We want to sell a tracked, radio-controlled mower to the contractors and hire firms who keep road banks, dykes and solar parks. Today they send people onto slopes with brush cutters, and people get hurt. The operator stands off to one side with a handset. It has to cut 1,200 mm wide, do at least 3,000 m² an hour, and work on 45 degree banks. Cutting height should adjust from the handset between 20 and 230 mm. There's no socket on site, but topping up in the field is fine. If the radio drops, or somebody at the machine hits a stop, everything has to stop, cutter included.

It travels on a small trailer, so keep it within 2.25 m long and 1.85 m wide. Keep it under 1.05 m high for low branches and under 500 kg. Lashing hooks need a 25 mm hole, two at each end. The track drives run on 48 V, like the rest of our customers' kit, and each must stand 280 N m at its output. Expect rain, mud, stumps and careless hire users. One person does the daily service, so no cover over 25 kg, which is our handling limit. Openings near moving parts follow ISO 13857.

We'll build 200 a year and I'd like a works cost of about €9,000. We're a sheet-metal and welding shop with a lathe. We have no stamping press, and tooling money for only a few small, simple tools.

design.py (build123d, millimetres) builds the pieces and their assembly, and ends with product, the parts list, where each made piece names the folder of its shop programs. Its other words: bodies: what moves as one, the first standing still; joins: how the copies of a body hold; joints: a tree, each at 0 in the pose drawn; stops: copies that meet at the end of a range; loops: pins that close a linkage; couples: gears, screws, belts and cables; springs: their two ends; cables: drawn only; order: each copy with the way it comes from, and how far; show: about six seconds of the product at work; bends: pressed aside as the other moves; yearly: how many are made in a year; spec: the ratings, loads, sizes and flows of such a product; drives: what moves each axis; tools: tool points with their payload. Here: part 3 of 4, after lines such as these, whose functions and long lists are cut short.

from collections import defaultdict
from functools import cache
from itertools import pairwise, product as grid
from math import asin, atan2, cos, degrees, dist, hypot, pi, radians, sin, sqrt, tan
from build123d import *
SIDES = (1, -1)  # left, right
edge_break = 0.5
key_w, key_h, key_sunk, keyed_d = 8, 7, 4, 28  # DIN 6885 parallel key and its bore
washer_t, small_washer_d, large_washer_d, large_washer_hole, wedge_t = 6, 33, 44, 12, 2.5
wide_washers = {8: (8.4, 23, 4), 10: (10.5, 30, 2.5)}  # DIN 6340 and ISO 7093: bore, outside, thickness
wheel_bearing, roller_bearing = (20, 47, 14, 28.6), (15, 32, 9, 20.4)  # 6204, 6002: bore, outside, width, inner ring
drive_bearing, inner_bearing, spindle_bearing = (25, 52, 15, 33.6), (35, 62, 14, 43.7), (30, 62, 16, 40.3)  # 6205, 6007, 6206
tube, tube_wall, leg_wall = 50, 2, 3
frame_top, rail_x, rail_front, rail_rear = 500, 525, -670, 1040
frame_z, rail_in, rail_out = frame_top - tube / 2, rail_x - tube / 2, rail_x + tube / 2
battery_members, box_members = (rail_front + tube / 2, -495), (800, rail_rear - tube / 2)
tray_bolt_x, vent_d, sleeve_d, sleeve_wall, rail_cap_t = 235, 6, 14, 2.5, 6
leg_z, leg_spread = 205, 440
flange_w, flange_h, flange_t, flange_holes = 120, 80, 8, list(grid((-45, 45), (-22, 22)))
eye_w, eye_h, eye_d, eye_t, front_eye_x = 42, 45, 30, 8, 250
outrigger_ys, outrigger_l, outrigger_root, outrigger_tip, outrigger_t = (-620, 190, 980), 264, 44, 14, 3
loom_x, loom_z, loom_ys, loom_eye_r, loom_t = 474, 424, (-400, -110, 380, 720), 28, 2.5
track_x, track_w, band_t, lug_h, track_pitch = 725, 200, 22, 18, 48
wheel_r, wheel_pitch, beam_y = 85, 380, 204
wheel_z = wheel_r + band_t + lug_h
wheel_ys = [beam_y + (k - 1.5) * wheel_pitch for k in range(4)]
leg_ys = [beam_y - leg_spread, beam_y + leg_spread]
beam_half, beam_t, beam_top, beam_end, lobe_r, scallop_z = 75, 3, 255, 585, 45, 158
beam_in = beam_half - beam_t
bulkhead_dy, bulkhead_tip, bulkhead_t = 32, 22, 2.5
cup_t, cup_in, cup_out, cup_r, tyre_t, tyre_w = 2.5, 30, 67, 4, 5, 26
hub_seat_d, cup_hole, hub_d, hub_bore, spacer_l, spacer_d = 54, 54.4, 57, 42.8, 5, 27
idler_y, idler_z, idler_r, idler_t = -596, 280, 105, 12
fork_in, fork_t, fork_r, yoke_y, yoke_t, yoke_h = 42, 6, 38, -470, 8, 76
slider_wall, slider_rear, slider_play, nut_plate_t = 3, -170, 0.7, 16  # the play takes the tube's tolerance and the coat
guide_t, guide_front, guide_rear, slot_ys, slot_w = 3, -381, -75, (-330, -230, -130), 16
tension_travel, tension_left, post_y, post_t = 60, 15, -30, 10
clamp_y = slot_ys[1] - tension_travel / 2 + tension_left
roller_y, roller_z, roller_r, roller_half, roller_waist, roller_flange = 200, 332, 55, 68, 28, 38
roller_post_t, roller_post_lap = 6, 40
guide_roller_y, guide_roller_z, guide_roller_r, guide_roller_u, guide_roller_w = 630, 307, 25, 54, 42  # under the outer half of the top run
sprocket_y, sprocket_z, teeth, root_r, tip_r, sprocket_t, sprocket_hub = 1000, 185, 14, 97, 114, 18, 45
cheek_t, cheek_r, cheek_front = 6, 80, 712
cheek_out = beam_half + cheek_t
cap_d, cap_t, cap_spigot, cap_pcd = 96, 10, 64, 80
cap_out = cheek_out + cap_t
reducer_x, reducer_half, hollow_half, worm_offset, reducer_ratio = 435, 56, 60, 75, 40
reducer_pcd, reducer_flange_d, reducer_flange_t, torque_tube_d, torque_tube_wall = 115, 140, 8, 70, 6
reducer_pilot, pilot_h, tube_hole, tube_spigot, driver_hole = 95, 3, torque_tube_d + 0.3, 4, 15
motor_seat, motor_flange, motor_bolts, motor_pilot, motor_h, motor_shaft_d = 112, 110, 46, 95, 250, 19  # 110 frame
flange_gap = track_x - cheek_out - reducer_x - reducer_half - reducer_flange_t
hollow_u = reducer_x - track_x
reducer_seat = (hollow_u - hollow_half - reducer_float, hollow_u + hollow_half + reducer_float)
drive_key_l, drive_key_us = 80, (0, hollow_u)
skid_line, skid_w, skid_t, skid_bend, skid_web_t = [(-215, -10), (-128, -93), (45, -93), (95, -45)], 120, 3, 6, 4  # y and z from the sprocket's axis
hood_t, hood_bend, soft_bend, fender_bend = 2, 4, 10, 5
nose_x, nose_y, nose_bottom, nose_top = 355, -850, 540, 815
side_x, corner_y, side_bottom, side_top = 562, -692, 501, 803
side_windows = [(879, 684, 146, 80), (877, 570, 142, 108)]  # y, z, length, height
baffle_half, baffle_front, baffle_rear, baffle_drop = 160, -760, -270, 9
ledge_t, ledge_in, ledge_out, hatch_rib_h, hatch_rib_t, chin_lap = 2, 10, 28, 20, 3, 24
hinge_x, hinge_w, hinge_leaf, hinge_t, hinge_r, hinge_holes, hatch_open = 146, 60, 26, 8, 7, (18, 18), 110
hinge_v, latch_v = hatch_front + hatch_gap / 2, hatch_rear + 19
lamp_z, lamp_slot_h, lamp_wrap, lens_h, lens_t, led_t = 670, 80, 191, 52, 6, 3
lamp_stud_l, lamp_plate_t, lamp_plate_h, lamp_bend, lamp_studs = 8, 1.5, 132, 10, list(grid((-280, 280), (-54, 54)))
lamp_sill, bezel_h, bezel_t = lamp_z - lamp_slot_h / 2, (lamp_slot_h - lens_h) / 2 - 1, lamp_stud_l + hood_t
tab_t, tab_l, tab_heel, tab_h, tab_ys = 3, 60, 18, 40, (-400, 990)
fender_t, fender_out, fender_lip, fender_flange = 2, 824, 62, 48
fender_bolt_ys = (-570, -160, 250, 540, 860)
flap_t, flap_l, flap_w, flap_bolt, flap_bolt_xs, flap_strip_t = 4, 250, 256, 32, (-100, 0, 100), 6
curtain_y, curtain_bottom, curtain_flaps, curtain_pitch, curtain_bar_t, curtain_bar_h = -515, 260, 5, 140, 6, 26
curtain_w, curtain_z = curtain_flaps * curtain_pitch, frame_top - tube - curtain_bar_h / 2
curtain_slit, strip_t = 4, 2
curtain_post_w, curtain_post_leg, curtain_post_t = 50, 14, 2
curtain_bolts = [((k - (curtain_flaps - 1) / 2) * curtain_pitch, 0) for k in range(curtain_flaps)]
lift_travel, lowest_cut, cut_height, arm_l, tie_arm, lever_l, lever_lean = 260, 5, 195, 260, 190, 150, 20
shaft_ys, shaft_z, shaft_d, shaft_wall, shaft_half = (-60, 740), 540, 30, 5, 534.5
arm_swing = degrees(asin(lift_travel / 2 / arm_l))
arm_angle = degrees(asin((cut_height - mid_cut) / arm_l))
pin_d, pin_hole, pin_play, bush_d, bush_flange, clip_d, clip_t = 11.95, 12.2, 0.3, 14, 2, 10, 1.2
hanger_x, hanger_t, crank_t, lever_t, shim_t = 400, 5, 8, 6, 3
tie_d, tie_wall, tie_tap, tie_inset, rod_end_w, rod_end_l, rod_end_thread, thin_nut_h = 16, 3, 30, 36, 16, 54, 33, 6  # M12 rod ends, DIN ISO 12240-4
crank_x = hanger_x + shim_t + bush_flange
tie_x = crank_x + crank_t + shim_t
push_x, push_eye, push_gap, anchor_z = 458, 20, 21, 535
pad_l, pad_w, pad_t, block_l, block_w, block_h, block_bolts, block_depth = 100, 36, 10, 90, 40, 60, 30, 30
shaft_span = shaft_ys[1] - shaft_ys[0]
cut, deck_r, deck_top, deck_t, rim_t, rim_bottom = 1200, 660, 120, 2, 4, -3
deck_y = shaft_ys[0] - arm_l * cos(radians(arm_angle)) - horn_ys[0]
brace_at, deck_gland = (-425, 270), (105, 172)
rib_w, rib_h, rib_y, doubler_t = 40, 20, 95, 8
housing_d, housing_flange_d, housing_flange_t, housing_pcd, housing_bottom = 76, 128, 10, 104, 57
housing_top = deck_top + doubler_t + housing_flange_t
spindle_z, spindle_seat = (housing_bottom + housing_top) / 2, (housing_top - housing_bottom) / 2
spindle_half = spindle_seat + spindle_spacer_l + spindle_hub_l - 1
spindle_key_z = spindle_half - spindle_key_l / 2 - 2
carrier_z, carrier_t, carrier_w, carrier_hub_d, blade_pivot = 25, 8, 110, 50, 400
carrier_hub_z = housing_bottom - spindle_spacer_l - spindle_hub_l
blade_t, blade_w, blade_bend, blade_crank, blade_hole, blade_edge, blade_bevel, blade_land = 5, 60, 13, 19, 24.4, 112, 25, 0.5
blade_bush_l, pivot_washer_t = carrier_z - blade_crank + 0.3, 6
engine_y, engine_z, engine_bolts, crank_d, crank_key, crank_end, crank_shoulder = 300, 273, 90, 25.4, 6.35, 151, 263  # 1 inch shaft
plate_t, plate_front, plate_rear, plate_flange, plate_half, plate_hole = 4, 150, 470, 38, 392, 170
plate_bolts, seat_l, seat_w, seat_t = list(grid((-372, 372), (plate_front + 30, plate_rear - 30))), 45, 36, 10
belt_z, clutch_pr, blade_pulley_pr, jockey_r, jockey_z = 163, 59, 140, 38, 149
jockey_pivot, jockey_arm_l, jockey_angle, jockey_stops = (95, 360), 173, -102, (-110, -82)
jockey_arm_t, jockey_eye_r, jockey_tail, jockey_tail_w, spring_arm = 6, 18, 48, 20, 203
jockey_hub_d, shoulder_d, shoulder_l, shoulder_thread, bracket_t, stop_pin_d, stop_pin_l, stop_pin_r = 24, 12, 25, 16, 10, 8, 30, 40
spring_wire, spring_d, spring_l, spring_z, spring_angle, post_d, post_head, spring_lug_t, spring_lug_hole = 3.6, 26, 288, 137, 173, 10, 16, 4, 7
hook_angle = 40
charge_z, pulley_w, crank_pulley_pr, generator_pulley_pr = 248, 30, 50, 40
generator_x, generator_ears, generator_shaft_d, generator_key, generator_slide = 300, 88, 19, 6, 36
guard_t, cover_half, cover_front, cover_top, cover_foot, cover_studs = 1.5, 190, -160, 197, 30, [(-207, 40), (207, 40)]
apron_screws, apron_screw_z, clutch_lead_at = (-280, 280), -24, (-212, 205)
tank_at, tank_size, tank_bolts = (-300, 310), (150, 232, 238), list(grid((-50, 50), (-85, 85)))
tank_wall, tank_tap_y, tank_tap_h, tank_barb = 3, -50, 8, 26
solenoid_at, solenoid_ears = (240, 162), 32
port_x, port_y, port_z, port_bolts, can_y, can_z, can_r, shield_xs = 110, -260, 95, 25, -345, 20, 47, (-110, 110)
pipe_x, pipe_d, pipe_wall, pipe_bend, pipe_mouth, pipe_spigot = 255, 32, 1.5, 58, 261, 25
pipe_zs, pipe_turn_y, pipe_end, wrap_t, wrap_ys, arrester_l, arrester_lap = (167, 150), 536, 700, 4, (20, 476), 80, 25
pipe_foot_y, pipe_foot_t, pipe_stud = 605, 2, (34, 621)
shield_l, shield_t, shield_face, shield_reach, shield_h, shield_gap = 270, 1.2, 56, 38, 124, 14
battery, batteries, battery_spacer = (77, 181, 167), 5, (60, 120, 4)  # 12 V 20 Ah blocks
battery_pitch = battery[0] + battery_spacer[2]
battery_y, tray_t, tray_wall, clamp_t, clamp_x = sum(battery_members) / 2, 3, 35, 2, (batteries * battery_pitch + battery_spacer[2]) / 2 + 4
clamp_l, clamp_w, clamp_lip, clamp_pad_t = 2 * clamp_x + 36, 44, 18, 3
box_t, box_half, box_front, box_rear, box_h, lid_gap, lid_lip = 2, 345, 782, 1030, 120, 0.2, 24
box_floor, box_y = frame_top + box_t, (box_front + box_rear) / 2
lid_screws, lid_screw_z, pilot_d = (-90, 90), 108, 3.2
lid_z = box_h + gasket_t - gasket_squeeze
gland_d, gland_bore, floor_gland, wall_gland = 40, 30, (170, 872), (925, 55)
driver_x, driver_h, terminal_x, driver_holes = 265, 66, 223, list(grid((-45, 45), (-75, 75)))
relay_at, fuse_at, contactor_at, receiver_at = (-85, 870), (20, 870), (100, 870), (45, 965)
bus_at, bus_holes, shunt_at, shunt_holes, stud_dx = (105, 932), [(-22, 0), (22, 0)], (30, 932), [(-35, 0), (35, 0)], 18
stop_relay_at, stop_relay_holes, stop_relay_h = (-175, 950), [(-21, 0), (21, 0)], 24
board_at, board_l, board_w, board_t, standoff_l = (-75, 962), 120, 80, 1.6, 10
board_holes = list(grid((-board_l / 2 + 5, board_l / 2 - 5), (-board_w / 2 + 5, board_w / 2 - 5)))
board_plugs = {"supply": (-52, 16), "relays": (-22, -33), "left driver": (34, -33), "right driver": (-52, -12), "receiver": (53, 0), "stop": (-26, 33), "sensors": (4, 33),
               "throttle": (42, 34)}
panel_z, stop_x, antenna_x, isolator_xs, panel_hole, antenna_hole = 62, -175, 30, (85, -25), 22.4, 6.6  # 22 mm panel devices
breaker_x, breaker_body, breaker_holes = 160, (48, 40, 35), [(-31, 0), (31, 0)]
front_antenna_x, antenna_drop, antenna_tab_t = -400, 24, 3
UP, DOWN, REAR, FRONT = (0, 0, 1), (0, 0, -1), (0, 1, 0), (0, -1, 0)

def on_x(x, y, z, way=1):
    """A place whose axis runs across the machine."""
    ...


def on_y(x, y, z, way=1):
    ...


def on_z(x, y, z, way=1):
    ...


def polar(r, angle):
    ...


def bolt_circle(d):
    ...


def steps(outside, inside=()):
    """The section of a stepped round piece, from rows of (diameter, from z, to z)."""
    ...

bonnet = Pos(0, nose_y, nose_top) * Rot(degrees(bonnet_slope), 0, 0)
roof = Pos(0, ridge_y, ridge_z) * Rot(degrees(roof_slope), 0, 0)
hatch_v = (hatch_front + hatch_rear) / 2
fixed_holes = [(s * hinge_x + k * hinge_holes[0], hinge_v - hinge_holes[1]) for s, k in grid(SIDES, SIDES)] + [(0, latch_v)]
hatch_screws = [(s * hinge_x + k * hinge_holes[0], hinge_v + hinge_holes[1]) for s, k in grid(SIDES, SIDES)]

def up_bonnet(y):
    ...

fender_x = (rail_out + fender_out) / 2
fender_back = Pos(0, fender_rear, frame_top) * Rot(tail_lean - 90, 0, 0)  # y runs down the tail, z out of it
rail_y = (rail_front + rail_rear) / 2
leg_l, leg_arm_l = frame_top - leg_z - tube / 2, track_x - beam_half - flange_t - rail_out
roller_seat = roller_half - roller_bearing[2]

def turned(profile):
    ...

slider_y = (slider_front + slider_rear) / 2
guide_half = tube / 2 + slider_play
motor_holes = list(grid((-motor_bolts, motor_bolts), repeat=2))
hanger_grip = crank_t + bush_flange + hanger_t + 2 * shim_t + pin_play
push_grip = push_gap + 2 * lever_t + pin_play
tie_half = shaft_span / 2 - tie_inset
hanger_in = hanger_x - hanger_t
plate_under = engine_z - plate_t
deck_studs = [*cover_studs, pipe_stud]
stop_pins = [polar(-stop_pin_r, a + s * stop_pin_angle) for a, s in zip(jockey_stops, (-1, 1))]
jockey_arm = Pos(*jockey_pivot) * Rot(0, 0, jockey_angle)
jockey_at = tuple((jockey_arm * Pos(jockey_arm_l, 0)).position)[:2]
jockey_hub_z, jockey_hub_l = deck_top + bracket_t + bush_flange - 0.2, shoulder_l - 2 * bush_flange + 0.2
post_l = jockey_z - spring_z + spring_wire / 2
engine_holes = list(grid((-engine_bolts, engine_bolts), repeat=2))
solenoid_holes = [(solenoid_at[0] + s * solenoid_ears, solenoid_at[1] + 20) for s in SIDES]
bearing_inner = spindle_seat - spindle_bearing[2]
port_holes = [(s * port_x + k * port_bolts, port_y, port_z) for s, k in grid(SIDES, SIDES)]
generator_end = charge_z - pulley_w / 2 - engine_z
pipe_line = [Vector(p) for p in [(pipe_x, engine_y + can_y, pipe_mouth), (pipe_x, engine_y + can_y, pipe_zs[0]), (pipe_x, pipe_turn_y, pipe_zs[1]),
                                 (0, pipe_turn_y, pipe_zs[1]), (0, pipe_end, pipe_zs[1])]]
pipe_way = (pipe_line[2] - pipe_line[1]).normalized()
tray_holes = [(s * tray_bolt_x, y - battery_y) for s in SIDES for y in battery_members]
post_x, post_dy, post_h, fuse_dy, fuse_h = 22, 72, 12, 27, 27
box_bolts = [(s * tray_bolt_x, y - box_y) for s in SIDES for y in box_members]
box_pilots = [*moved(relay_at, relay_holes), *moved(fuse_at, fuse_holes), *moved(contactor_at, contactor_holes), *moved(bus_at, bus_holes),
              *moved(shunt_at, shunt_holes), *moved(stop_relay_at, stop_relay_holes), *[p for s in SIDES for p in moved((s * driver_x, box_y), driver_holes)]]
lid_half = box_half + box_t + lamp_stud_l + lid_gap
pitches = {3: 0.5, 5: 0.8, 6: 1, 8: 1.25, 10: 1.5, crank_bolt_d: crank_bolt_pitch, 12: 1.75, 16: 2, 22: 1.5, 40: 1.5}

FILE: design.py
@cache
def make_key(length):
    """Lies along z, on the +x side of a keyed shaft."""
    with BuildPart() as key:
        with BuildSketch(Plane.YZ.offset(keyed_d / 2 - key_sunk)):
            SlotOverall(length, key_w, rotation=90)
        extrude(amount=key_h)
    return key.part


@cache
def make_inner_ring(bearing):
    inside, _, width, ring = bearing
    return turned(steps([(ring, 0, 0.3 * width), (ring - 2, 0.3 * width, 0.7 * width), (ring, 0.7 * width, width)], [(inside, 0, width)]))


@cache
def make_outer_ring(bearing):
    """With its seals and balls, which run in the inner ring's groove."""
    _, outside, width, ring = bearing
    land = outside / 2 - 0.14 * (outside - bearing[0])
    half = [(ring / 2 - 0.95, 0.3 * width + 0.05), (ring / 2 + 0.05, 0.3 * width + 0.05), (ring / 2 + 0.05, 0.3), (land, 0.3), (land, 0), (outside / 2 - edge_break, 0), (outside / 2, edge_break)]
    return turned(half + [(r, width - z) for r, z in half[::-1]])


# ---------------------------------------------------------------- where each copy goes, what it moves with, and in what order

places, bodies, joins, joints, couples, loops, stops, order = defaultdict(list), defaultdict(list, frame=[]), [], [], [], [], [], []
X, Y, Z = [1, 0, 0], [0, 1, 0], [0, 0, 1]
HANDS = {1: "left", -1: "right"}


class Group:
    """Steps that are done together, on the bench or on the machine."""

    def __init__(self, body):
        self.body, self.steps = body, []

    def step(self, copies, way, travel, **more):
        self.steps.append({"put": copies, **({"from": [round(v, 4) for v in way], "travel": travel} if way else {}), **more})

    def copy(self, piece, at, body=None):
        places[piece].append(at)
        bodies[body or self.body].append(name := f"{piece}-{len(places[piece])}")
        return name

    def put(self, piece, at, way=None, travel=60, body=None, to=(), by="weld", **more):
        self.step([name := self.copy(piece, at, body)], way, travel, **more)
        joins.extend([name, other, by] for other in ([to] if isinstance(to, str) else to))
        return name

    def fasten(self, piece, spots, travel=40, body=None, to=(), by="weld"):
        """Screws, nuts and washers, each of which comes along its own axis."""
        ways = [tuple(round(v, 4) for v in Plane(at).z_dir) for at in spots]
        names = [self.copy(piece, at, body) for at in spots]
        for way in dict.fromkeys(ways):
            self.step([n for n, w in zip(names, ways) if w == way], way, travel)
        joins.extend([name, to, by] for name in names if to)
        return names

    def unit(self, parts, way, travel):
        """The fixed and moving parts of one bought unit."""
        self.step(names := [self.copy(*part) for part in parts], way, travel)
        return names

    def bearing(self, size, at, inner_body, outer_body, way, seat, shaft=None, travel=90):
        inner, outer = self.unit([(f"Inner ring {size}", at, inner_body), (f"Outer ring {size}", at, outer_body)], way, travel)
        joins.extend([ring, other, "press"] for ring, other in ((outer, seat), (inner, shaft)) if other)
        return inner

    def shaft_end(self, washer, at, body, lock="Wedge washer", bolt="Bolt M10x25"):
        """The hub is keyed; a wedge-lock pair keeps the bolt tight whichever way the shaft turns."""
        for piece, z in ((washer, 0), (lock, washer_t), (bolt, washer_t + wedge_t)):
            self.fasten(piece, [at * Pos(0, 0, z)], body=body)

    def gland(self, at, wall):
        self.fasten("Gland", [at], 20)
        self.fasten("Gland nut", [at * on_z(0, 0, -wall, -1)], 20)

    def take(self, name, group, way=None, travel=300, **more):
        order.append({"group": name, "steps": group.steps})
        self.step(["@" + name], way, travel, **more)


def hinge(name, on, at, axis, **more):
    joints.append({"name": name, "type": "hinge", "on": on, "moves": name, "at": list(at), "axis": list(axis), **more})


def back(way):
    return tuple(-v for v in way)


machine = Group("frame")  # screws that have no lock nut or lock washer go in with medium thread locker

# Main frame: MIG welded in a jig
frame = Group("frame")
rails = {1: frame.put("Rail", on_y(rail_x, rail_y, frame_z))}
members = [frame.put("Cross member", on_x(0, y, frame_z), (-1, 0, 0), to=rails[1]) for y in battery_members + box_members]
rails[-1] = frame.put("Rail", on_y(-rail_x, rail_y, frame_z), (-1, 0, 0), to=members)
for s in SIDES:
    frame.fasten("Crush sleeve", [on_x(s * rail_x, y, frame_z, s) for y in fender_bolt_ys] + [Pos(s * rail_x, y, frame_z) for y in tab_ys], 60, to=rails[s])
    for member, y in zip(members, battery_members + box_members):
        frame.fasten("Crush sleeve", [Pos(s * tray_bolt_x, y, frame_z)], 60, to=member)
    for y in leg_ys:
        leg = frame.put("Leg", Pos(s * rail_x, y, frame_top - tube - leg_l / 2), DOWN, to=rails[s])
        arm = frame.put("Leg arm", on_x(s * (rail_out + leg_arm_l / 2), y, leg_z), (s, 0, 0), to=leg)
        frame.put("Leg flange", on_x(s * (rail_out + leg_arm_l + flange_t / 2), y, leg_z), (s, 0, 0), to=arm)
    for y in shaft_ys:
        frame.put("Block pad", Pos(s * rail_x, y, frame_top), UP, to=rails[s])
    caps = [frame.put("Rail cap", on_y(s * rail_x, y, frame_z, k), (0, k, 0), to=rails[s]) for k, y in ((-1, rail_front), (1, rail_rear))]
    # Two eyes under the nose and two behind the tail take hooks with the hood on
    for k, x, y, base in ((-1, front_eye_x, rail_front, members[0]), (1, rail_x, rail_rear + rail_cap_t, caps[1])):
        frame.put("Lifting eye", on_y(s * x, y, frame_z, k) * Rot(0, 0, 90) * Rot(90, 0, 0), (0, k, 0), to=base)
    for y in outrigger_ys:
        frame.put("Outrigger", on_y(s * rail_out, y, frame_top - fender_t, -1) * Rot(0, 90 - 90 * s, 0), (s, 0, 0), to=rails[s])
    for y in loom_ys:
        frame.put("Loom hanger", on_y(s * loom_x, y, loom_z, -1) * Rot(0, 90 - 90 * s, 0), (-s, 0, 0), to=rails[s])
    for k in SIDES:
        frame.put("Anchor lug", on_x(s * push_x + k * (push_gap + lever_t) / 2, battery_members[1], frame_top), UP, to=members[1])
curtain = on_y(0, curtain_y, curtain_z, -1)
frame.put("Curtain bar", curtain * Pos(0, 0, -curtain_bar_t), DOWN, to=members[1])
for s in SIDES:
    frame.put("Curtain post", Pos(s * (curtain_w + curtain_post_w + 4) / 2, curtain_y + curtain_post_leg, (frame_top - tube + curtain_bottom) / 2), DOWN, to=members[1])
antenna_tab = on_y(front_antenna_x, battery_members[0], frame_top - tube)
frame.put("Antenna tab", antenna_tab, DOWN, to=members[0])
machine.take("main frame", frame)
front_antenna = on_y(front_antenna_x, battery_members[0] - antenna_tab_t / 2, frame_top - tube - antenna_drop, -1) * Rot(0, 0, -90)
machine.fasten("Antenna", [front_antenna])  # hears the operator where the hood shades the rear one
machine.fasten("Lock nut M6", [front_antenna * on_z(0, 0, -antenna_tab_t, -1)])
for s in SIDES:
    for y in loom_ys:
        machine.gland(on_y(s * loom_x, y, loom_z, -s), loom_t)
machine.put("Curtain", curtain, FRONT, 20)
machine.put("Curtain strip", curtain * Pos(0, 0, flap_t), FRONT, 20)
machine.fasten("Screw M6x12", [curtain * Pos(*p, flap_t + strip_t) for p in curtain_bolts], 20)

# Deck: welded, then fitted with the spindle
deck = Pos(0, deck_y, cut_height)
shell = Group("deck")
deck_plate = shell.put("Deck top", deck * Pos(0, 0, deck_top))
rims = [shell.put("Deck rim", deck * Rot(0, 0, 90 - 90 * s), DOWN, 140, to=deck_plate) for s in SIDES]
for s in SIDES:
    shell.put("End rim", deck * Rot(0, 0, s * 90), (0, s, 0), to=[deck_plate, *rims])
shell.put("Spindle doubler", deck * Pos(0, 0, deck_top), UP, to=deck_plate)
hangers = {s: shell.put("Deck hanger", deck * on_x(s * (hanger_x - hanger_t / 2), 0, 0), UP, to=deck_plate) for s in SIDES}
for s in SIDES:
    shell.put("Deck rib", deck * on_x(0, s * rib_y, deck_top + rib_h / 2, s), UP, 320, to=[deck_plate, *hangers.values()])
shell.put("Deck rib", deck * on_x(0, *brace_at), UP, 200, to=list(hangers.values()))  # braces the front horns on a side slope
for x, y in plate_bolts:
    s = 1 if x > 0 else -1
    shell.put("Engine seat", deck * Pos(x, y, plate_under) * Rot(0, 0, 90 - 90 * s), (-s, 0, 0), to=hangers[s])
pivot_foot = deck * Pos(*jockey_pivot, deck_top)
bracket = shell.put("Jockey bracket", pivot_foot, UP, to=deck_plate)
pull = Vector(*polar(1, spring_angle))
spring_start = (deck * jockey_arm * Pos(spring_arm, 0, spring_z)).position - pull * post_d / 2
spring_end = spring_start + pull * spring_l
lug_foot = spring_end + pull * (spring_lug_hole / 2 - 0.2) + Vector(0, 0, deck_top - spring_z)
shell.put("Spring lug", Location(Plane(lug_foot, x_dir=pull, z_dir=(pull.Y, -pull.X, 0))), UP, to=deck_plate)
mower = Group("deck")
mower.take("deck shell", shell)
for p in deck_studs:
    mower.put("Cover stud", deck * Pos(*p, deck_top - deck_t), DOWN, 20, to=deck_plate, by="press")
for s in SIDES:
    mower.gland(deck * on_x(s * hanger_in, *deck_gland, -s), hanger_t)

quill = Group("spindle")
middle = deck * Pos(0, 0, spindle_z)
housing = quill.put("Spindle housing", middle, body="deck")
upper = quill.bearing(6206, middle * Pos(0, 0, bearing_inner), "spindle", "deck", UP, housing)
shaft = quill.put("Spindle", middle, DOWN, 170, to=upper, by="press")
quill.bearing(6206, middle * Pos(0, 0, -spindle_seat), "spindle", "deck", DOWN, housing, shaft)
quill.fasten("Spindle spacer", [middle * on_z(0, 0, s * spindle_seat, s) for s in SIDES], 50)
for s in SIDES:
    quill.put("Short key", middle * Pos(0, 0, s * spindle_key_z), X, 70, to=shaft, by="press")
mower.take("spindle unit", quill, UP, 150)
mower.fasten("Bolt M8x20", [deck * Pos(*p, housing_top) for p in bolt_circle(housing_pcd)])
blade_pulley = mower.put("Blade pulley", deck * Pos(0, 0, belt_z), UP, body="spindle")

rotor = Group("spindle")
carrier = rotor.put("Blade carrier", deck * Pos(0, 0, carrier_z))
rotor.put("Carrier hub", deck * Pos(0, 0, carrier_hub_z), UP, to=carrier)
for k in (1, 2):
    pivot = deck * Rot(0, 0, 180 * k) * Pos(blade_pivot, 0)
    rotor.put("Blade", pivot, DOWN, body=f"blade {k}")
    rotor.put("Blade bush", pivot * Pos(0, 0, carrier_z), DOWN)
    rotor.fasten("Bolt M12x40", [pivot * on_z(0, 0, carrier_z - blade_bush_l - 4, -1)], 60)
    rotor.fasten("Pivot washer", [pivot * Pos(0, 0, carrier_z + carrier_t)])
    rotor.fasten("Lock nut M12", [pivot * Pos(0, 0, carrier_z + carrier_t + pivot_washer_t)])
    hinge(f"blade {k}", "spindle", pivot.position + Vector(0, 0, blade_crank), Z, holds_by="load")  # swings freely, and is flung out by the rotor's speed
mower.take("blade rotor", rotor, DOWN, 100)
for s in SIDES:
    mower.shaft_end("Large end washer", middle * on_z(0, 0, s * (spindle_half + 1), s), "spindle")

jockey, swinging = deck * Pos(*jockey_at), deck * jockey_arm
lever = Group("jockey arm")
idler_arm = lever.put("Jockey arm", swinging * Pos(0, 0, jockey_z))
hub = lever.put("Jockey hub", swinging * Pos(0, 0, jockey_hub_z), UP, to=idler_arm)
lever.fasten("Spring post", [swinging * on_z(spring_arm, 0, jockey_z - post_l, -1)], to=idler_arm)
lever.fasten("Bush", [swinging * on_z(0, 0, jockey_hub_z, -1), swinging * Pos(0, 0, jockey_hub_z + jockey_hub_l)], 15, to=hub, by="press")
_, jockey_wheel = lever.unit([("Jockey sleeve", jockey * Pos(0, 0, jockey_z), "jockey arm"), ("Jockey wheel", jockey * Pos(0, 0, belt_z), "jockey")], UP, 60)
lever.fasten("Bolt M10x45", [jockey * Pos(0, 0, 2 * belt_z - jockey_z)], 60)
lever.fasten("Lock nut M10", [jockey * on_z(0, 0, jockey_z - jockey_arm_t, -1)])
arm_pins = mower.fasten("Stop pin", [pivot_foot * Pos(*p) for p in stop_pins], to=bracket, by="press")
throat = pull * cos(radians(hook_angle)) + Vector(UP) * sin(radians(hook_angle))
spring = mower.put("Jockey spring", Location(Plane(spring_start, x_dir=(-pull.Y, pull.X, 0), z_dir=pull)), path=[list(throat * 11), [0, 0, 60]])
mower.take("sprung jockey", lever, path=[list(pull * ((spring_d - post_d) / 2 - spring_wire)), [0, 0, 80]])  # its post's head goes through the loop
mower.fasten("Shoulder screw", [pivot_foot * Pos(0, 0, bracket_t)], 70)
jockey_swing = [a - jockey_angle for a in jockey_stops]
hinge("jockey arm", "deck", (swinging * Pos(0, 0, jockey_z)).position, Z, range=jockey_swing)
stops += [{"joint": "jockey arm", "at": at, "between": [idler_arm, stop]} for at, stop in zip(jockey_swing, arm_pins)]

exhaust = Group("deck")
pipe = exhaust.put("Tail pipe", deck)
exhaust.put("Pipe foot", deck * Pos(*pipe_stud, deck_top), DOWN, to=pipe)
exhaust.put("Pipe wrap", deck * Location(Plane(pipe_line[1] + pipe_way * (wrap_ys[0] - pipe_line[1].Y), z_dir=pipe_way)), in_place="wound", to=pipe, by="tie")
exhaust.fasten("Pipe clamp", [deck * Pos(pipe_line[0]) * Pos(0, 0, 3 - pipe_spigot)], to=pipe, by="clamp")
exhaust.fasten("Spark arrester", [deck * on_y(0, pipe_end - arrester_lap, pipe_zs[1])], to=pipe, by="clamp")
mower.take("tail pipe", exhaust, UP, 180)
mower.fasten("Washer M6", [deck * Pos(*pipe_stud, deck_top + pipe_foot_t)], 20)
mower.fasten("Lock nut M6", [deck * Pos(*pipe_stud, deck_top + pipe_foot_t + 1.6)], 20)

# Power unit: built on the engine plate, then lowered onto the deck
power = Group("deck")
engine, generator = deck * Pos(0, engine_y, engine_z), deck * Pos(generator_x, engine_y, engine_z)
plate = power.put("Engine plate", deck * Pos(0, 0, engine_z))
apron_faces = {-1: plate_front, 1: plate_rear}
for s, y in apron_faces.items():
    power.fasten("Clinch nut", [deck * on_y(x, y - s * plate_t, engine_z + apron_screw_z, -s) for x in apron_screws], 20, to=plate, by="press")
power.put("Cable bush", deck * Pos(*clutch_lead_at, engine_z), UP, 20, to=plate, by="press")
power.put("Starter solenoid", deck * Pos(*solenoid_at, engine_z), UP)
power.fasten("Screw M6x16", [deck * Pos(*p, engine_z + 2) for p in solenoid_holes], 90)
power.fasten("Lock nut M6", [deck * on_z(*p, plate_under, -1) for p in solenoid_holes], 50)
engine_parts = power.unit([("Engine block", engine, "deck"), ("Crankshaft", engine, "engine"), ("Screen guard", engine, "deck")], UP, 150)[:2]
power.put("Clutch stop", engine * Pos(0, 0, -plate_t), DOWN, 130)
power.fasten("Bolt M10x20", [engine * on_z(x, y, -plate_t, -1) for x, y in engine_holes if y < 0])
power.fasten("Bolt M10x25", [engine * on_z(x, y, -2 * plate_t, -1) for x, y in engine_holes if y > 0])
power.unit([("Generator case", generator, "deck"), ("Generator rotor", generator, "generator")], UP, 330)
ears = [generator * on_z(0, s * generator_ears, -plate_t, -1) for s in SIDES]
power.fasten("Washer M10", ears)
power.fasten("Bolt M10x20", [at * Pos(0, 0, 2) for at in ears])
charge_pulleys = [power.put("Crank pulley", deck * Pos(0, engine_y, charge_z), DOWN, 130, "engine"),
                  power.put("Generator pulley", deck * Pos(generator_x, engine_y, charge_z), DOWN, 60, "generator")]
generator_belt = power.put("Generator belt", deck * Pos(0, 0, charge_z), in_place="wound")  # endless: slipped on with the generator slid in
# The clutch's pulley turns with the crankshaft only while its coil is on, and is braked otherwise; drawn engaged
_, clutch = power.unit([("Clutch field", deck * Pos(0, engine_y), "deck"), ("Clutch rotor", deck * Pos(0, engine_y), "engine")], DOWN, 100)
power.shaft_end("Large end washer", deck * on_z(0, engine_y, crank_end, -1), "engine", "Crank lock washer", "Crank bolt")
power.shaft_end("Small end washer", generator * on_z(0, 0, generator_end, -1), "generator")
power.put("Front apron", deck * on_y(0, plate_front, 0, -1), FRONT, 200)
power.fasten("Screw M6x10", [deck * on_y(x, plate_front - guard_t, engine_z + apron_screw_z, -1) for x in apron_screws], 20)
power.put("Fuel tank", deck * Pos(*tank_at, engine_z), (-1, 0, 0), 200)
power.fasten("Bolt M6x16", [deck * on_z(tank_at[0] + x, tank_at[1] + y, plate_under, -1) for x, y in tank_bolts])
power.put("Silencer", engine, FRONT)
power.fasten("Bolt M8x20", [engine * on_y(x, y - 6, z, -1) for x, y, z in port_holes])
shield = engine * Pos(0, can_y - can_r - shield_gap, can_z)
power.put("Heat shield", shield, FRONT)
power.fasten("Screw M6x10", [shield * on_y(x, -shield_t, 0, -1) for x in shield_xs], 20)
mower.take("power unit", power, UP, 320)
mower.fasten("Bolt M10x16", [deck * Pos(*p, engine_z) for p in plate_bolts])
blade_belt = mower.put("Blade belt", deck * Pos(0, 0, belt_z), in_place="wound")  # endless: passed under the crankshaft with the jockey levered back
mower.put("Rear apron", deck * on_y(0, plate_rear + guard_t, 0, -1), path=[[0, 12, 0], [0, 0, 70], [0, 300, 0]])
mower.fasten("Screw M6x10", [deck * on_y(x, plate_rear + guard_t, engine_z + apron_screw_z) for x in apron_screws], 20)
mower.put("Belt cover", deck, path=[[0, 0, rib_h + 6], [0, -800, 0]])
mower.fasten("Washer M6", [deck * Pos(*p, deck_top + guard_t) for p in cover_studs], 20)
mower.fasten("Lock nut M6", [deck * Pos(*p, deck_top + guard_t + 1.6) for p in cover_studs], 20)

for name, at in (("engine", engine), ("spindle", middle), ("generator", generator)):
    hinge(name, "deck", at.position, DOWN)
hinge("jockey", "jockey arm", (jockey * Pos(0, 0, belt_z)).position, DOWN)
couples += [{"follows": "spindle", "drive": "engine", "between": [blade_pulley, clutch], "belt": blade_belt},
            {"follows": "jockey", "drive": "engine", "between": [jockey_wheel, clutch], "belt": blade_belt, "crossed": True},
            {"follows": "generator", "drive": "engine", "between": charge_pulleys[::-1], "belt": generator_belt}]


def wheel(name, centre, parts, half, axle, carrier, out):
    """Bearings, axle and spacers in a hub that reaches half to each side of centre."""
    group, hub = parts
    group.bearing(6204, centre * Pos(0, 0, half - wheel_bearing[2]), carrier, name, out, hub)
    group.put(axle, centre, back(out), 170, carrier)
    group.bearing(6204, centre * Pos(0, 0, -half), carrier, name, back(out), hub)
    group.fasten("Wheel spacer", [centre * on_z(0, 0, k * half, k) for k in SIDES], 20, carrier)
    hinge(name, carrier, centre.position, X)


def axle_screws(group, centre, half):
    for piece, reach in (("Wide washer M10", half), ("Axle screw", half + wide_washers[10][2])):
        group.fasten(piece, [centre * on_z(0, 0, j * reach, j) for j in SIDES], 30)


drives = []

for s in SIDES:
    hand, out, x = HANDS[s], (s, 0, 0), s * track_x
    sprocket_body, slide, screw_body, motor_body = (f"{hand} {part}" for part in ("sprocket", "tensioner", "tension screw", "motor"))

    def across(u, y, z, way=1):
        return on_x(s * (track_x + u), y, z, s * way)

    def upright(u, y, z):
        return on_x(s * (track_x + u), y, z)

    weldment = Group("frame")
    beam = weldment.put("Track beam", Pos(x, beam_y) * Rot(0, 0, 90 - 90 * s))
    web = weldment.put("Beam web", upright(beam_t / 2 - beam_half, beam_y, 0), back(out), to=beam)
    leg_bolts = [(y + dy, leg_z + dz) for y in leg_ys for dy, dz in flange_holes]
    weldment.fasten("Weld nut M10", [across(-beam_in, *p) for p in leg_bolts], 20, to=web)
    for y, k in grid(leg_ys, SIDES):
        weldment.put("Bulkhead", on_y(x, y + k * bulkhead_dy, 0, -1) * Rot(0, 90 - 90 * s, 0), DOWN, 180, to=[beam, web])
    guide = weldment.put("Slider guide", Pos(x, 0), UP, to=beam)
    weldment.put("Screw post", on_y(x, post_y + post_t / 2, beam_top, -1), UP, to=[beam, guide])
    weldment.put("Roller post", upright(-beam_half - roller_post_t / 2, roller_y, beam_top - roller_post_lap), back(out), to=web)
    weldment.put("Guide post", upright(guide_roller_u - roller_post_t / 2, guide_roller_y, beam_top), UP, to=beam)
    weldment.put("Outer cheek", upright(beam_half + cheek_t / 2, sprocket_y, sprocket_z), out, to=beam)
    inner_cheek = weldment.put("Inner cheek", upright(-beam_half - cheek_t / 2, sprocket_y, sprocket_z), back(out), to=web)
    flange_u = -cheek_out - flange_gap
    torque_tube = weldment.put("Torque tube", across(flange_u - tube_spigot, sprocket_y, sprocket_z), back(out), to=inner_cheek)
    flange = weldment.put("Reducer flange", across(flange_u, sprocket_y, sprocket_z, -1), back(out), to=torque_tube)
    weldment.put("Drive gusset", Pos(s * (track_x - cheek_out), sprocket_y - torque_tube_d / 2, sprocket_z) * Rot(0, 90 - 90 * s, 0), UP, 120, to=[inner_cheek, torque_tube])
    skid_web = weldment.put("Skid web", upright(flange_u - skid_web_t / 2, sprocket_y, sprocket_z), DOWN, 100, to=flange)
    weldment.put("Skid", Pos(s * (track_x + flange_u + skid_web_t - skid_w / 2), sprocket_y, sprocket_z), DOWN, 100, to=skid_web)
    unit = Group("frame")
    unit.take(f"{hand} track frame", weldment)

    followers = []
    for k, y in enumerate(wheel_ys, 1):
        name, centre = f"{hand} road wheel {k}", across(0, y, wheel_z)
        group = Group(name)
        hub = group.put("Road hub", centre)
        for j in (-s, s):
            cup, = group.fasten("Wheel cup", [centre * on_z(0, 0, j * cup_in, j)], 50, to=hub)
            tyre, = group.fasten("Tyre", [centre * on_z(0, 0, j * (cup_out - 2 - tyre_w / 2), j)], 40, to=cup, by="glue")
        followers.append((name, tyre))
        wheel(name, centre, (group, hub), beam_in - spacer_l, "Road axle", "frame", out)
        unit.take(name, group, DOWN, 150)
        axle_screws(unit, centre, beam_half)

    name, centre = f"{hand} top roller", across(0, roller_y, roller_z)
    group = Group(name)
    followers.append((name, roller := group.put("Top roller", centre)))
    group.bearing(6002, centre * Pos(0, 0, roller_seat), "frame", name, out, roller)
    group.put("Roller axle", centre, back(out), 160, "frame")
    group.bearing(6002, centre * Pos(0, 0, -roller_half), "frame", name, back(out), roller)
    group.fasten("Roller spacer", [centre * on_z(0, 0, -roller_half, -1)], 20, "frame")
    group.fasten("Washer M10", [centre * Pos(0, 0, roller_half)], 20, "frame")
    group.fasten("Axle screw", [centre * Pos(0, 0, roller_half + 2)], 30, "frame")
    unit.take(name, group, UP, 100)
    unit.fasten("Axle screw", [centre * on_z(0, 0, -beam_half - roller_post_t, -1)], 30)
    hinge(name, "frame", centre.position, X)

    name, centre = f"{hand} guide roller", across(guide_roller_u, guide_roller_y, guide_roller_z)
    followers.append((name, unit.unit([("Guide sleeve", centre, "frame"), ("Guide roller", centre, name)], out, 60)[1]))
    unit.fasten("Bolt M10x60", [centre * Pos(0, 0, guide_roller_w)], 70)
    unit.fasten("Lock nut M10", [centre * on_z(0, 0, -roller_post_t, -1)], 160)
    hinge(name, "frame", centre.position, X)

    name, centre = f"{hand} idler", across(0, idler_y, idler_z)
    fork = Group(slide)
    slider = fork.put("Slider", on_y(x, slider_y, idler_z))
    fork.put("Weld nut M8", across(slider_wall - tube / 2, clamp_y, idler_z), REAR, 100, to=slider)
    nut_plate = fork.put("Nut plate", on_y(x, slider_rear, idler_z), REAR, to=slider)
    yoke = fork.put("Yoke", on_y(x, yoke_y, idler_z), FRONT, to=slider)
    for j in SIDES:
        fork.put("Fork plate", upright(j * (fork_in + fork_t / 2), idler_y, idler_z), FRONT, to=yoke)
    group = Group(name)
    hub = group.put("Idler hub", centre)
    followers.append((name, group.put("Idler disc", centre, back(out), to=hub)))
    wheel(name, centre, (group, hub), fork_in - spacer_l, "Idler axle", slide, out)
    fork.take(name, group, FRONT, 160)
    axle_screws(fork, centre, fork_in + fork_t)
    unit.fasten("Tension screw", [on_y(x, post_y + post_t + 0.1, idler_z)], 190, screw_body)
    unit.fasten("Washer M16", [on_y(x, post_y, idler_z, -1)], 380, screw_body)
    for j in range(2):  # two nuts, locked against each other, take the thrust
        unit.fasten("Thin nut M16", [on_y(x, post_y - 3 - 8 * j, idler_z, -1)], 380, screw_body)
    unit.take(f"{hand} fork", fork, FRONT, 260)
    clamp_washer, = unit.fasten("Wide washer M8", [across(-guide_half - guide_t, clamp_y, idler_z, -1)], 20, slide)
    clamp_screw, = unit.fasten("Bolt M8x20", [across(-guide_half - guide_t - wide_washers[8][2], clamp_y, idler_z, -1)], 30, slide)
    travel = [-tension_left, tension_travel - tension_left]
    joints.append({"name": slide, "type": "slide", "on": "frame", "moves": slide, "at": [x, slider_y, idler_z], "axis": Y, "range": travel, "holds_by": [clamp_washer, guide]})
    hinge(screw_body, "frame", (x, post_y, idler_z), FRONT, range=[v * 360 / pitches[16] for v in travel])
    couples.append({"follows": slide, "drive": screw_body, "ratio": pitches[16] / 360, "between": [nut_plate, f"Tension screw-{len(places['Tension screw'])}"]})
    stops += [{"joint": slide, "at": end, "between": [clamp_screw, guide]} for end in travel]

    centre, box_x = across(0, sprocket_y, sprocket_z), s * reducer_x
    inner_ring = unit.bearing(6007, centre * Pos(0, 0, -cheek_out), sprocket_body, "frame", out, torque_tube, travel=200)
    unit.put("Inner spacer", centre * on_z(0, 0, -sprocket_hub, -1), REAR, 220, sprocket_body)
    sprocket = unit.put("Sprocket", centre, REAR, 220, sprocket_body)
    group = Group(sprocket_body)
    shaft = group.put("Drive shaft", centre, to=inner_ring, by="press")
    for u in drive_key_us:
        group.put("Long key", centre * Pos(0, 0, u), REAR, 20, to=shaft, by="press")
    # A tube anvil stands on the sprocket's hub through the outer cheek's bore: hub and spacer back the inner ring as the shaft is pressed in
    unit.take(f"{hand} drive shaft", group, back(out), 340)
    unit.put("Sprocket spacer", centre * Pos(0, 0, sprocket_hub), out, 80, sprocket_body)
    cap = unit.put("Bearing cap", centre * Pos(0, 0, cheek_out), out)
    unit.fasten("Bolt M6x16", [centre * Pos(*p, cap_out) for p in bolt_circle(cap_pcd)])
    unit.bearing(6205, centre * Pos(0, 0, cap_out - drive_bearing[2]), sprocket_body, "frame", out, cap, shaft)
    worm_axis = Pos(box_x, sprocket_y - worm_offset, sprocket_z)
    _, worm_wheel, worm = unit.unit([("Reducer case", Pos(box_x, sprocket_y, sprocket_z), "frame"), ("Worm wheel", centre * Pos(0, 0, hollow_u), sprocket_body),
                                     ("Worm", worm_axis, motor_body)], back(out), 150)
    unit.fasten("Cap screw M8x20", [centre * Pos(*p, flange_u) for p in bolt_circle(reducer_pcd)], 350)  # through both cheeks and the sprocket's windows
    for end in (centre * Pos(0, 0, cap_out), centre * on_z(0, 0, reducer_seat[0], -1)):
        unit.shaft_end("Small end washer", end, sprocket_body)
    # The endless track is levered on with the idler drawn back, and runs round with the sprocket; it is listed with the frame
    track = unit.put("Track", Pos(x, 0), in_place="wound")
    machine.take(f"{hand} track unit", unit, out, 520)
    machine.fasten("Bolt M10x20", [across(-beam_half - flange_t, *p, -1) for p in leg_bolts], 30)
    motor = machine.unit([("Motor case", worm_axis * Pos(0, 0, motor_seat), "frame"), ("Motor rotor", worm_axis * Pos(0, 0, motor_seat), motor_body)], UP, 300)
    machine.fasten("Bolt M8x25", [worm_axis * Pos(*p, motor_seat + 12) for p in motor_holes], 300)

    hinge(sprocket_body, "frame", centre.position, X)
    hinge(motor_body, "frame", worm_axis.position, Z)
    couples.append({"follows": motor_body, "drive": sprocket_body, "ratio": reducer_ratio, "between": [worm, worm_wheel], "unit": True})
    couples += [{"follows": name, "drive": sprocket_body, "between": [rim, sprocket], "belt": track} for name, rim in followers]
    # 6.4 N m at 3000 rpm through 40:1 at 73 %: 75 rpm, and 14 links of 48 a turn, make 3 km/h
    drives.append({"joint": sprocket_body, "by": motor, "rated": 186, "peak": 280, "speed": 450, "brake": True})

# Fenders go on over the tracks; then the deck is raised into the frame
for s in SIDES:
    guard = Group("frame")
    fender = guard.put(f"{HANDS[s].title()} fender", Pos())
    guard.fasten("Clinch nut M8", [on_x(s * (rail_out + fender_t), y, frame_z, s) for y in fender_bolt_ys], 20, to=fender, by="press")
    bolt_row = fender_back * Pos(s * fender_x, flap_bolt)
    inward = tuple(-Plane(bolt_row).z_dir)
    guard.put("Mud flap", bolt_row * Pos(0, 0, -fender_t), inward, 20)
    guard.put("Flap strip", bolt_row * Pos(0, 0, -fender_t - flap_t), inward, 20)
    guard.fasten("Screw M6x12", [bolt_row * Pos(x, 0) for x in flap_bolt_xs], 20)
    machine.take(f"{HANDS[s]} fender", guard, UP, 320)
    machine.fasten("Bolt M8x60", [on_x(s * rail_in, y, frame_z, -s) for y in fender_bolt_ys], 70)
machine.take("mower deck", mower, DOWN, 750)


# Lift: the push rods turn the front cross shaft, the tie rods the rear one
def swung(y, angle, point, x=0):
    return (Pos(x, y, shaft_z) * Rot(angle, 0, 0) * Pos(0, *point)).position


def push_length(angle):
    return (swung(shaft_ys[0], lever_lean - angle, (0, lever_l)) - Vector(0, battery_members[1], anchor_z)).length


def pin(piece, at, grip, body, way, shimmed=False):
    """Six shims, shared between the hanger's two sides as the weldments turn out, take up 3 mm either way."""
    if shimmed:
        machine.put("Shim pack", at * Pos(0, 0, hanger_t + shim_t - grip), UP, 60, body)
    machine.fasten(piece, [at], 50, body)
    if shimmed:
        machine.put("Shim pack", at * on_z(0, 0, shim_t - grip, -1), body=body, path=[list(Plane(at).z_dir * -10), [0, 0, 200]])
    machine.put("E-clip", at * Pos(0, 0, -grip - clip_t) * Rot(0, 0, way), tuple(-Plane(at * Rot(0, 0, way)).x_dir), 25, body)


swing = [-arm_swing - arm_angle, arm_swing - arm_angle]
for name, y in zip(("front cross shaft", "rear cross shaft"), shaft_ys):
    group = Group(name)
    shaft = group.put("Cross shaft", on_x(0, y, shaft_z))
    cranks = {}
    for s in SIDES:  # clocked in the welding jig by pins through their eyes
        at = on_x(s * (crank_x + crank_t / 2), y, shaft_z) * Rot(0, 0, -arm_angle)
        cranks[s] = group.put("Bell crank", at, (s, 0, 0), 150, to=shaft)
        group.put("Crank rib", at * Pos(0, 0, s * crank_t / 2) * Rot(90 * s, 0, 0), FRONT, 60, to=[cranks[s], shaft])
    for s, k in grid(SIDES, (-1, 1)) if y == shaft_ys[0] else ():
        group.put("Lift lever", on_x(s * (push_x + k * (push_gap + lever_t) / 2), y, shaft_z) * Rot(0, 0, lever_lean - arm_angle), (s, 0, 0), 110, to=shaft)
    for s in SIDES:
        group.put("Bush", on_x(*swung(y, -arm_angle, (-arm_l, 0), s * crank_x), -s), (-s, 0, 0), 15, to=cranks[s], by="press")
        inner_face = s * (rail_x - block_w / 2)
        group.put("Shaft block", Location(Plane((inner_face, y, shaft_z), x_dir=(0, -s, 0), z_dir=(-s, 0, 0))), (s, 0, 0), body="frame")
    machine.take(name, group, UP, 300)
    tops = [Pos(s * rail_x, y + k * block_bolts, frame_top + pad_t + block_h) for s, k in grid(SIDES, SIDES)]
    machine.fasten("Block sleeve", [at * Pos(0, 0, -block_h) for at in tops], 70)
    machine.fasten("Washer M8", tops)
    machine.fasten("Bolt M8x70", [at * Pos(0, 0, 1.6) for at in tops], 90)
    for s in SIDES:
        pin("Hanger pin", on_x(*swung(y, -arm_angle, (-arm_l, 0), s * (crank_x + crank_t + pin_play)), s), hanger_grip, "deck", -90 * s, shimmed=True)
    hinge(name, "frame", (0, y, shaft_z), (-1, 0, 0), range=swing)
hinge("deck", "front cross shaft", swung(shaft_ys[0], -arm_angle, (-arm_l, 0)), X, range=swing)
loops.append({"between": ["deck", "rear cross shaft"], "at": list(swung(shaft_ys[1], -arm_angle, (-arm_l, 0))), "axis": X})

stroke = [round(push_length(k * arm_swing) - push_length(arm_angle), 2) for k in (-1, 1)]
push_cases = {}
for s in SIDES:
    tie, case, push = (f"{HANDS[s]} {part}" for part in ("tie rod", "push rod case", "push rod"))
    eyes = [swung(y, -arm_angle, (0, tie_arm), s * (tie_x + rod_end_w / 2)) for y in shaft_ys]
    group, middle = Group(tie), on_y(*(eyes[0] + eyes[1]) / 2)
    group.put("Tie rod", middle)
    for piece, reach in (("Thin nut M12", tie_half), ("Rod end", shaft_span / 2)):
        group.fasten(piece, [middle * on_z(0, 0, k * reach, k) for k in SIDES])
    machine.take(tie, group, UP, 150)
    for eye, body in zip(eyes, ("front cross shaft", "rear cross shaft")):  # each ball is clamped to its crank, and the rod end turns on it
        machine.put("Shim pack", on_x(s * (tie_x - shim_t), eye.Y, eye.Z, s), UP, 60, body)
        machine.fasten("Bolt M12x45", [on_x(s * crank_x, eye.Y, eye.Z, -s)], 50, body)
        machine.fasten("Lock nut M12", [on_x(s * (tie_x + rod_end_w), eye.Y, eye.Z, s)], 25, body)
    hinge(tie, "front cross shaft", eyes[0], X, range=swing)
    loops.append({"between": [tie, "rear cross shaft"], "at": list(eyes[1]), "axis": X})
    anchor, tip = Vector(s * push_x, battery_members[1], anchor_z), swung(shaft_ys[0], lever_lean - arm_angle, (0, lever_l), s * push_x)
    way = (tip - anchor).normalized()
    push_cases[s] = Location(Plane(anchor, x_dir=(-1, 0, 0), z_dir=way))
    parts = machine.unit([("Push rod case", push_cases[s], case), ("Push rod", push_cases[s] * Pos(0, 0, push_length(arm_angle)), push)], UP, 200)
    for eye, body in ((anchor, "frame"), (tip, "front cross shaft")):
        pin("Push rod pin", on_x(s * (push_x + push_gap / 2 + lever_t + pin_play), eye.Y, eye.Z, s), push_grip, body, -90 * s)
    hinge(case, "frame", anchor, X, range=[-5, 5])
    joints.append({"name": push, "type": "slide", "on": case, "moves": push, "at": list(tip), "axis": list(way), "range": stroke})
    loops.append({"between": [push, "front cross shaft"], "at": list(tip), "axis": X})
    drives.append({"joint": push, "by": parts, "rated": 3000, "peak": 3000, "speed": 10, "brake": True})

# Batteries
battery_z = frame_top + tray_t
battery_xs = [(k - (batteries - 1) / 2) * battery_pitch for k in range(batteries)]
machine.put("Battery tray", Pos(0, battery_y, battery_z), UP)
machine.fasten("Bolt M8x65", [Pos(x, battery_y + y, battery_z) for x, y in tray_holes], 90)
machine.fasten("Lock nut M8", [on_z(x, battery_y + y, frame_top - tube, -1) for x, y in tray_holes], 25)
for x in battery_xs:
    cell = machine.put("Battery", Pos(x, battery_y, battery_z), UP, 200)
    for s in SIDES if x == battery_xs[0] else [1]:
        machine.put("Battery spacer", on_x(x + s * battery_pitch / 2, battery_y, battery_z + battery[2] / 2), UP, 200, to=cell, by="glue")
for piece, x in (("Terminal fuse 30 A", battery_xs[0]), ("Terminal fuse 175 A", battery_xs[-1])):
    at = Pos(x + post_x, battery_y + post_dy, battery_z + battery[2] + post_h)
    machine.put(piece, at, UP)
    machine.fasten("Screw M5x10", [at * Pos(0, 0, 3)], 20)
clamp_z = battery_z + battery[2] + clamp_pad_t
clamp_pad = machine.put("Clamp pad", Pos(0, battery_y, clamp_z - clamp_pad_t), UP)
machine.put("Battery clamp", Pos(0, battery_y, clamp_z), UP, to=clamp_pad, by="glue")  # contact adhesive
machine.fasten("Clamp rod", [Pos(s * clamp_x, battery_y, frame_top + 187) for s in SIDES], 220)
machine.fasten("Lock nut M8", [at for s in SIDES for at in (on_z(s * clamp_x, battery_y, frame_top, -1), Pos(s * clamp_x, battery_y, clamp_z + clamp_t))], 30)

# Control box
control = Group("frame")
floor = Pos(0, box_y, box_floor)
box = control.put("Control box", floor)
for s in SIDES:  # TIG welded
    end = control.put("Box end", floor * on_x(s * (box_half + box_t / 2), 0, 0), (s, 0, 0), to=box)
    control.fasten("Box stud", [floor * on_x(s * (box_half + box_t), y, lid_screw_z, s) for y in lid_screws], 20, to=end)
board = Pos(*board_at, frame_top + standoff_l)
for x, y in board_holes:
    control.put("Standoff", board * Pos(x, y, -standoff_l), DOWN, 20, to=box, by="press")
control.put("Control board", board, UP, 130)
control.fasten("Screw M3x6", [board * Pos(*p, board_t) for p in board_holes], 20)
for s in SIDES:
    for at in (on_z(s * floor_gland[0], floor_gland[1], frame_top, -1), on_x(s * (box_half + box_t), wall_gland[0], box_floor + wall_gland[1], s)):
        control.gland(at, box_t)
for piece, nut, x in (("Stop button", "Panel nut", stop_x), *[("Isolator", "Panel nut", x) for x in isolator_xs], ("Antenna", "Lock nut M6", antenna_x)):
    at = on_y(x, box_rear + box_t, box_floor + panel_z)
    control.fasten(piece, [at], 40)
    control.fasten(nut, [at * on_z(0, 0, -box_t, -1)], 40)
breaker = on_y(breaker_x, box_rear + box_t, box_floor + panel_z)
control.fasten("Breaker", [breaker], 60)
control.fasten("Tapping screw", [breaker * Pos(*p, 3) for p in breaker_holes])
control.put("Receiver", Pos(*receiver_at, box_floor), UP, 130, to=box, by="glue")  # on foam tape
for piece, at in (("Relay block", relay_at), ("Generator fuse", fuse_at), ("Shunt", shunt_at), ("Negative post", bus_at), ("Contactor", contactor_at), ("Stop relay", stop_relay_at)):
    control.put(piece, Pos(*at, box_floor), UP, 130)
for s in SIDES:
    control.unit([("Motor driver", Pos(s * driver_x, box_y, box_floor)), ("Driver terminals", Pos(s * terminal_x, box_y, box_floor + driver_h))], UP, 130)
control.fasten("Tapping screw", [floor * Pos(*p, 3) for p in box_pilots], 130)
machine.take("control box", control, UP, 200)
machine.fasten("Bolt M8x65", [floor * Pos(*p) for p in box_bolts], 200)
machine.fasten("Lock nut M8", [on_z(x, box_y + y, frame_top - tube, -1) for x, y in box_bolts], 25)
lid, lid_at = Group("frame"), floor * Pos(0, 0, lid_z)
box_lid = lid.put("Box lid", lid_at)
lid.put("Lid gasket", lid_at, DOWN, to=box_lid, by="glue")  # its own adhesive back
machine.take("lid with its gasket", lid, UP, 60)
machine.fasten("Screw M5x8", [floor * on_x(s * (lid_half + box_t), y, lid_screw_z, s) for s in SIDES for y in lid_screws], 15)

# Hood: TIG welded along its outside corners and dressed flush
skin = Group("frame")
top = skin.put("Hood top", Pos())
flanks = {s: skin.put(f"{HANDS[s].title()} hood side", Pos(), (s, 0, 0), to=top) for s in SIDES}
nose = skin.put("Hood nose", Pos(), FRONT, to=[top, *flanks.values()])
chin = skin.put("Hood chin", Pos(), FRONT, to=[nose, *flanks.values()])
skin.put("Leaf baffle", bonnet * Pos(0, (up_bonnet(baffle_front) + up_bonnet(baffle_rear)) / 2), DOWN, to=top)
skin.put("Hatch ledge", roof, DOWN, to=top)  # stitch welded
for s in SIDES:
    skin.put("Window cover", on_x(s * side_x, *side_windows[1][:2], -s), (-s, 0, 0), to=flanks[s])
for s, y in grid(SIDES, tab_ys):
    foot = Group("frame")
    tab = foot.put("Hood tab", Pos(s * rail_x, y, frame_top) * Rot(0, 0, 90 - 90 * s), to=flanks[s])
    foot.fasten("Clinch nut M8", [Pos(s * rail_x, y, frame_top + tab_t)], 20, to=tab, by="press")
    skin.take(f"{tab} with its nut", foot, DOWN, 60)
for x, z in lamp_studs:
    skin.put("Lamp stud", on_y(x, nose_y, lamp_z + z), REAR, 20, to=nose if z > 0 else chin)
hood = Group("frame")
hood.take("hood shell", skin)
lamp = Group("frame")
carrier = lamp.put("Lamp carrier", Pos(0, 0, lamp_z))
led = lamp.put("LED strip", Pos(0, 0, lamp_z), FRONT, to=carrier, by="glue")  # its own adhesive back
lamp.put("Lens", Pos(0, 0, lamp_z), FRONT, to=led, by="glue")  # clear silicone
for s in SIDES:
    lamp.put("Lamp bezel", Pos(0, 0, lamp_z + s * (lens_h + bezel_h + 1) / 2), FRONT, to=carrier, by="glue")
hood.take("light bar", lamp, REAR, 150)
hood.fasten("Screw M5x8", [on_y(x, nose_y + lamp_stud_l + lamp_plate_t, lamp_z + z) for x, z in lamp_studs], 20)
roof_up = tuple(Plane(roof).z_dir)
lid = Group("hatch")
hatch = lid.put("Hatch", roof)
for s in SIDES:
    lid.put("Hatch rib", roof * on_x(s * hinge_x, hatch_v, 0), back(roof_up), to=hatch)  # tacked between the holes
hood.take("ribbed hatch", lid, roof_up, 60)
for s in SIDES:
    at = roof * Pos(s * hinge_x, hinge_v, hood_t)
    leaves = hood.unit([("Hinge base", at, "frame"), ("Hinge leaf", at, "hatch")], roof_up, 40)
latch_at = roof * Pos(0, latch_v, hood_t)
latch = hood.unit([("Latch post", latch_at, "frame"), ("Latch button", latch_at, "latch")], roof_up, 40)

hood.fasten("Screw M5x10", [roof * on_z(*p, -ledge_t, -1) for p in fixed_holes], 20)
hood.fasten("Screw M5x8", [roof * on_z(*p, 0, -1) for p in hatch_screws], 20, "hatch")
machine.take("hood", hood, UP, 450)
for s, (k, y) in grid(SIDES, zip((-1, 1), tab_ys)):
    machine.put("Bolt M8x60", on_z(s * rail_x, y, frame_top - tube, -1), path=[[0, 0, -70], [0, k * 450, 0]])
hinge("latch", "frame", latch_at.position, roof_up, holds_by=latch)
hinge("hatch", "frame", (roof * Pos(0, hinge_v, hood_t + hinge_r)).position, X, range=[0, hatch_open], after={"latch": 90}, holds_by=leaves)
stops += [{"joint": "hatch", "at": 0, "between": ["Hatch-1", "Hatch ledge-1"]}, {"joint": "hatch", "at": hatch_open, "between": leaves}]
order += machine.steps


# ---------------------------------------------------------------- cables

def bent(d, body, points):
    """Points and headings along a run whose corners are rounded to more than three diameters."""
    points = [Vector(p) for p in points]
    ways = [(b - a).normalized() for a, b in pairwise(points)]
    run = [(points[0], ways[0])]
    for p, (come, go) in zip(points[1:], pairwise(ways)):
        reach = 3.4 * d * tan(radians(come.get_angle(go) / 2))
        run += [(p - come * reach, come), (p + go * reach, go)]
    return [[body, [round(v, 1) for v in p], [round(v, 3) for v in way]] for p, way in [*run, (points[-1], ways[-1])]]


def cable(d, colour, *legs):
    """Each leg is a body and the corners on it; between two legs the cable hangs free."""
    return {"d": d, "finish": f"{colour} rubber", "through": [p for body, points in legs for p in bent(d, body, points)]}


def on_deck(*points):
    return "deck", [(x, y + deck_y, z + cut_height) for x, y, z in points]


def lane(s, u, v, y):
    """A place in the loom beside the rail: u above its middle and v outside it."""
    return s * (loom_x + v), y, loom_z + u


def trunk(s, u, v, rise):
    """From rise inside the box, down through a floor gland, and out into the loom."""
    x, y = s * (floor_gland[0] + u), floor_gland[1] + v
    return [(x, y, rise), (x, y, loom_z + u), lane(s, u, v, loom_ys[-1] + 60 + v)]


def to_deck(s, dy, dz, x):
    """Down from a hanging loop, and in through the gland of a deck hanger as far as x; dy < 0 comes from the front."""
    y, z, out = deck_gland[0] + dy, deck_gland[1] + dz, s * (hanger_x + 42 - dz + 6 * (dy < 0))
    return [(out, y + 45 * dy / abs(dy), z + 130), (out, y, z + 75), (out, y, z), (s * x, y, z)]


def rear_loop(s, u, v=-8):
    return [lane(s, u, v, loom_ys[-1] - 60), lane(s, u + 25, -32, loom_ys[-1] - 110), lane(s, u + 80, -34, loom_ys[-1] - 160)]


def starter_lead(s, battery_post, over):
    """From the starter battery, down ahead of the curtain's end and back along the loom."""
    x, y, _ = battery_post
    return "frame", [battery_post, (x, y, over), (s * 415, battery_y, over), (s * 415, battery_y, loom_z), lane(s, 0, -8, loom_ys[0] - 55),
                     lane(s, 0, -8, loom_ys[1] + 70), lane(s, 70, -24, loom_ys[1] + 140)]


def arch(a, b, z):
    """Up from one terminal and down onto another."""
    return [a, (*a[:2], z), (*b[:2], z), b]


def plug(name):
    return tuple((board * Pos(*board_plugs[name], board_t + 1)).position)


def post(k, s):
    return battery_xs[k] + s * post_x, battery_y + post_dy, battery_z + battery[2] + post_h


def fuse_stud(k):
    x, y, z = post(k, 1)
    return x, y + fuse_dy, z + fuse_h


def to_post(x, y, z, end, over):
    return [(x, y, z), (x, y, over), (*end[:2], over), end]


def relay(k):
    return relay_at[0] + 25 * (k % 4 - 1.5), relay_at[1] + 28 * (k // 4 - 0.5), box_floor + 46


def from_relay(k, s, u, v, rise):
    return [relay(k), (*relay(k)[:2], rise), *trunk(s, u, v, rise)]


def to_push_rod(s, k):
    end = push_cases[s] * Pos(0, 80, 160)
    return cable(5, "black", ("frame", [*from_relay(k, s, 0, 11, 596), lane(s, 0, 11, -200), lane(s, 0, 19, -260), lane(s, 216, 19, -260)]),
                 (f"{HANDS[s]} push rod case", [(end * Pos(0, 30)).position, end.position]))


panel_y, panel_level, gland_z = box_rear + box_t - 32, box_floor + panel_z, box_floor + wall_gland[1]
studs = [(contactor_at[0] + 14 * k, contactor_at[1], box_floor + 76) for k in (-1, 1)]
solenoid_studs = [(solenoid_at[0] + 12 * k, solenoid_at[1] + 14, engine_z + 74) for k in (-1, 1)]
breaker_in, breaker_out = [(breaker_x + 12 * k, box_rear + box_t - breaker_body[2], panel_level) for k in (-1, 1)]
fuse_in, fuse_out = [(fuse_at[0], fuse_at[1] + 25 * k, box_floor + 36) for k in (-1, 1)]
shunt_in, shunt_out = [(shunt_at[0] + stud_dx * k, shunt_at[1], box_floor + 40) for k in (-1, 1)]
negative = (*bus_at, box_floor + 40)
stop_signal, stop_in, stop_out = [(stop_relay_at[0] + 10 * k, stop_relay_at[1], box_floor + stop_relay_h) for k in (-1, 0, 1)]
driver_out, driver_top = driver_x + 52, box_floor + driver_h + 16
main_x, service_x = isolator_xs
coax_end = (front_antenna * Pos(0, 0, -12)).position
fuel_tap = (tank_at[0], tank_at[1] + tank_tap_y - tank_barb, engine_z + tank_size[2] + tank_tap_h)

# 48 V rail: four 12 V 20 Ah blocks in series; 96 A rated, 144 A peak. 175 A fuse on the post, 25 mm2 to the 200 A isolator, the 150 A breaker on the
#   rear panel and the 200 A contactor, which closes after its precharge; 10 mm2 to each driver, and back by the negative post and the shunt.
#   The 3 kW generator (56 A) feeds the battery's side of the isolator through an 80 A fuse, so isolator and breaker both make the drives dead;
#   its regulator reads the shunt and holds the charge to 6 A.
#   Each driver (60 A, 100 A peak) feeds its motor by 3 x 10 mm2, and its Hall sensors and brake by 7 x 0.5 mm2; without supply the brakes close.
# 12 V rail: the fifth block and the engine's regulated 15 A coil; 30 A fuse on the post, 2 x 4 mm2 by its own isolator to the fused relay block;
#   16 mm2 to the starter solenoid, and 16 mm2 back from the engine.
#   Relays: push rods up and down (2 x 8 A), starter, ignition, clutch (4 A), lamp (2 A), contactor coil. The board switches their coils.
#   The engine loom carries starter, ignition, clutch, charge and oil switch; each push rod's lead its potentiometer.
# Stop button and stop relay: in series with the coils of all relays, so either drops contactor, ignition, clutch and lift; the board reads them too.
#   The receiver alone holds the stop relay in, and its failsafe lets go when the signal is lost.
# 6 V rail: the board's 3 A step-down converter, for the throttle servo alone (2 A), by a lead of its own.
# 5 V rail: the board's regulator, for the processor, the stop relay and the receiver, which listens on both antennas.
# The leads to lamp, clutch, push rods and relay block carry their return core in one sheath, and lugs are left off
cables = [
    cable(9, "red", ("frame", [(main_x - 5, panel_y, panel_level), (main_x - 5, 940, panel_level), *trunk(1, 9, 4, panel_level), *to_post(*lane(1, 9, 4, -556), fuse_stud(4), 740)])),
    cable(9, "black", ("frame", [shunt_in, (*shunt_in[:2], 592), *trunk(1, -9, 4, 592), *to_post(*lane(1, -9, 4, -596), post(1, -1), 755)])),
    *[cable(3, "red", ("frame", arch(post(k, 1), post(k + 1, -1), post(k, 1)[2] + 16))) for k in (1, 2, 3)],  # flat braid, 25 mm2
    cable(3, "black", ("frame", arch(shunt_out, negative, negative[2] + 12))),  # flat braid, 25 mm2
    cable(9, "red", ("frame", [(main_x + 5, panel_y, panel_level), (main_x + 5, 962, panel_level), (breaker_in[0] + 5, 962, panel_level), (breaker_in[0] + 5, *breaker_in[1:])])),
    cable(9, "red", ("frame", [breaker_out, (breaker_out[0], 965, panel_level), (breaker_out[0], 925, 610), (*studs[1][:2], 610), studs[1]])),
    cable(6, "red", ("frame", [fuse_out, (*fuse_out[:2], panel_level + 7), (main_x - 6, 960, panel_level + 7), (main_x - 6, panel_y, panel_level + 7)])),
    *[cable(6, "red", ("frame", arch(studs[0], (s * terminal_x, box_y + 38, driver_top), 607))) for s in SIDES],
    *[cable(6, "black", ("frame", arch(negative, (s * terminal_x, box_y - 38, driver_top), 616))) for s in SIDES],
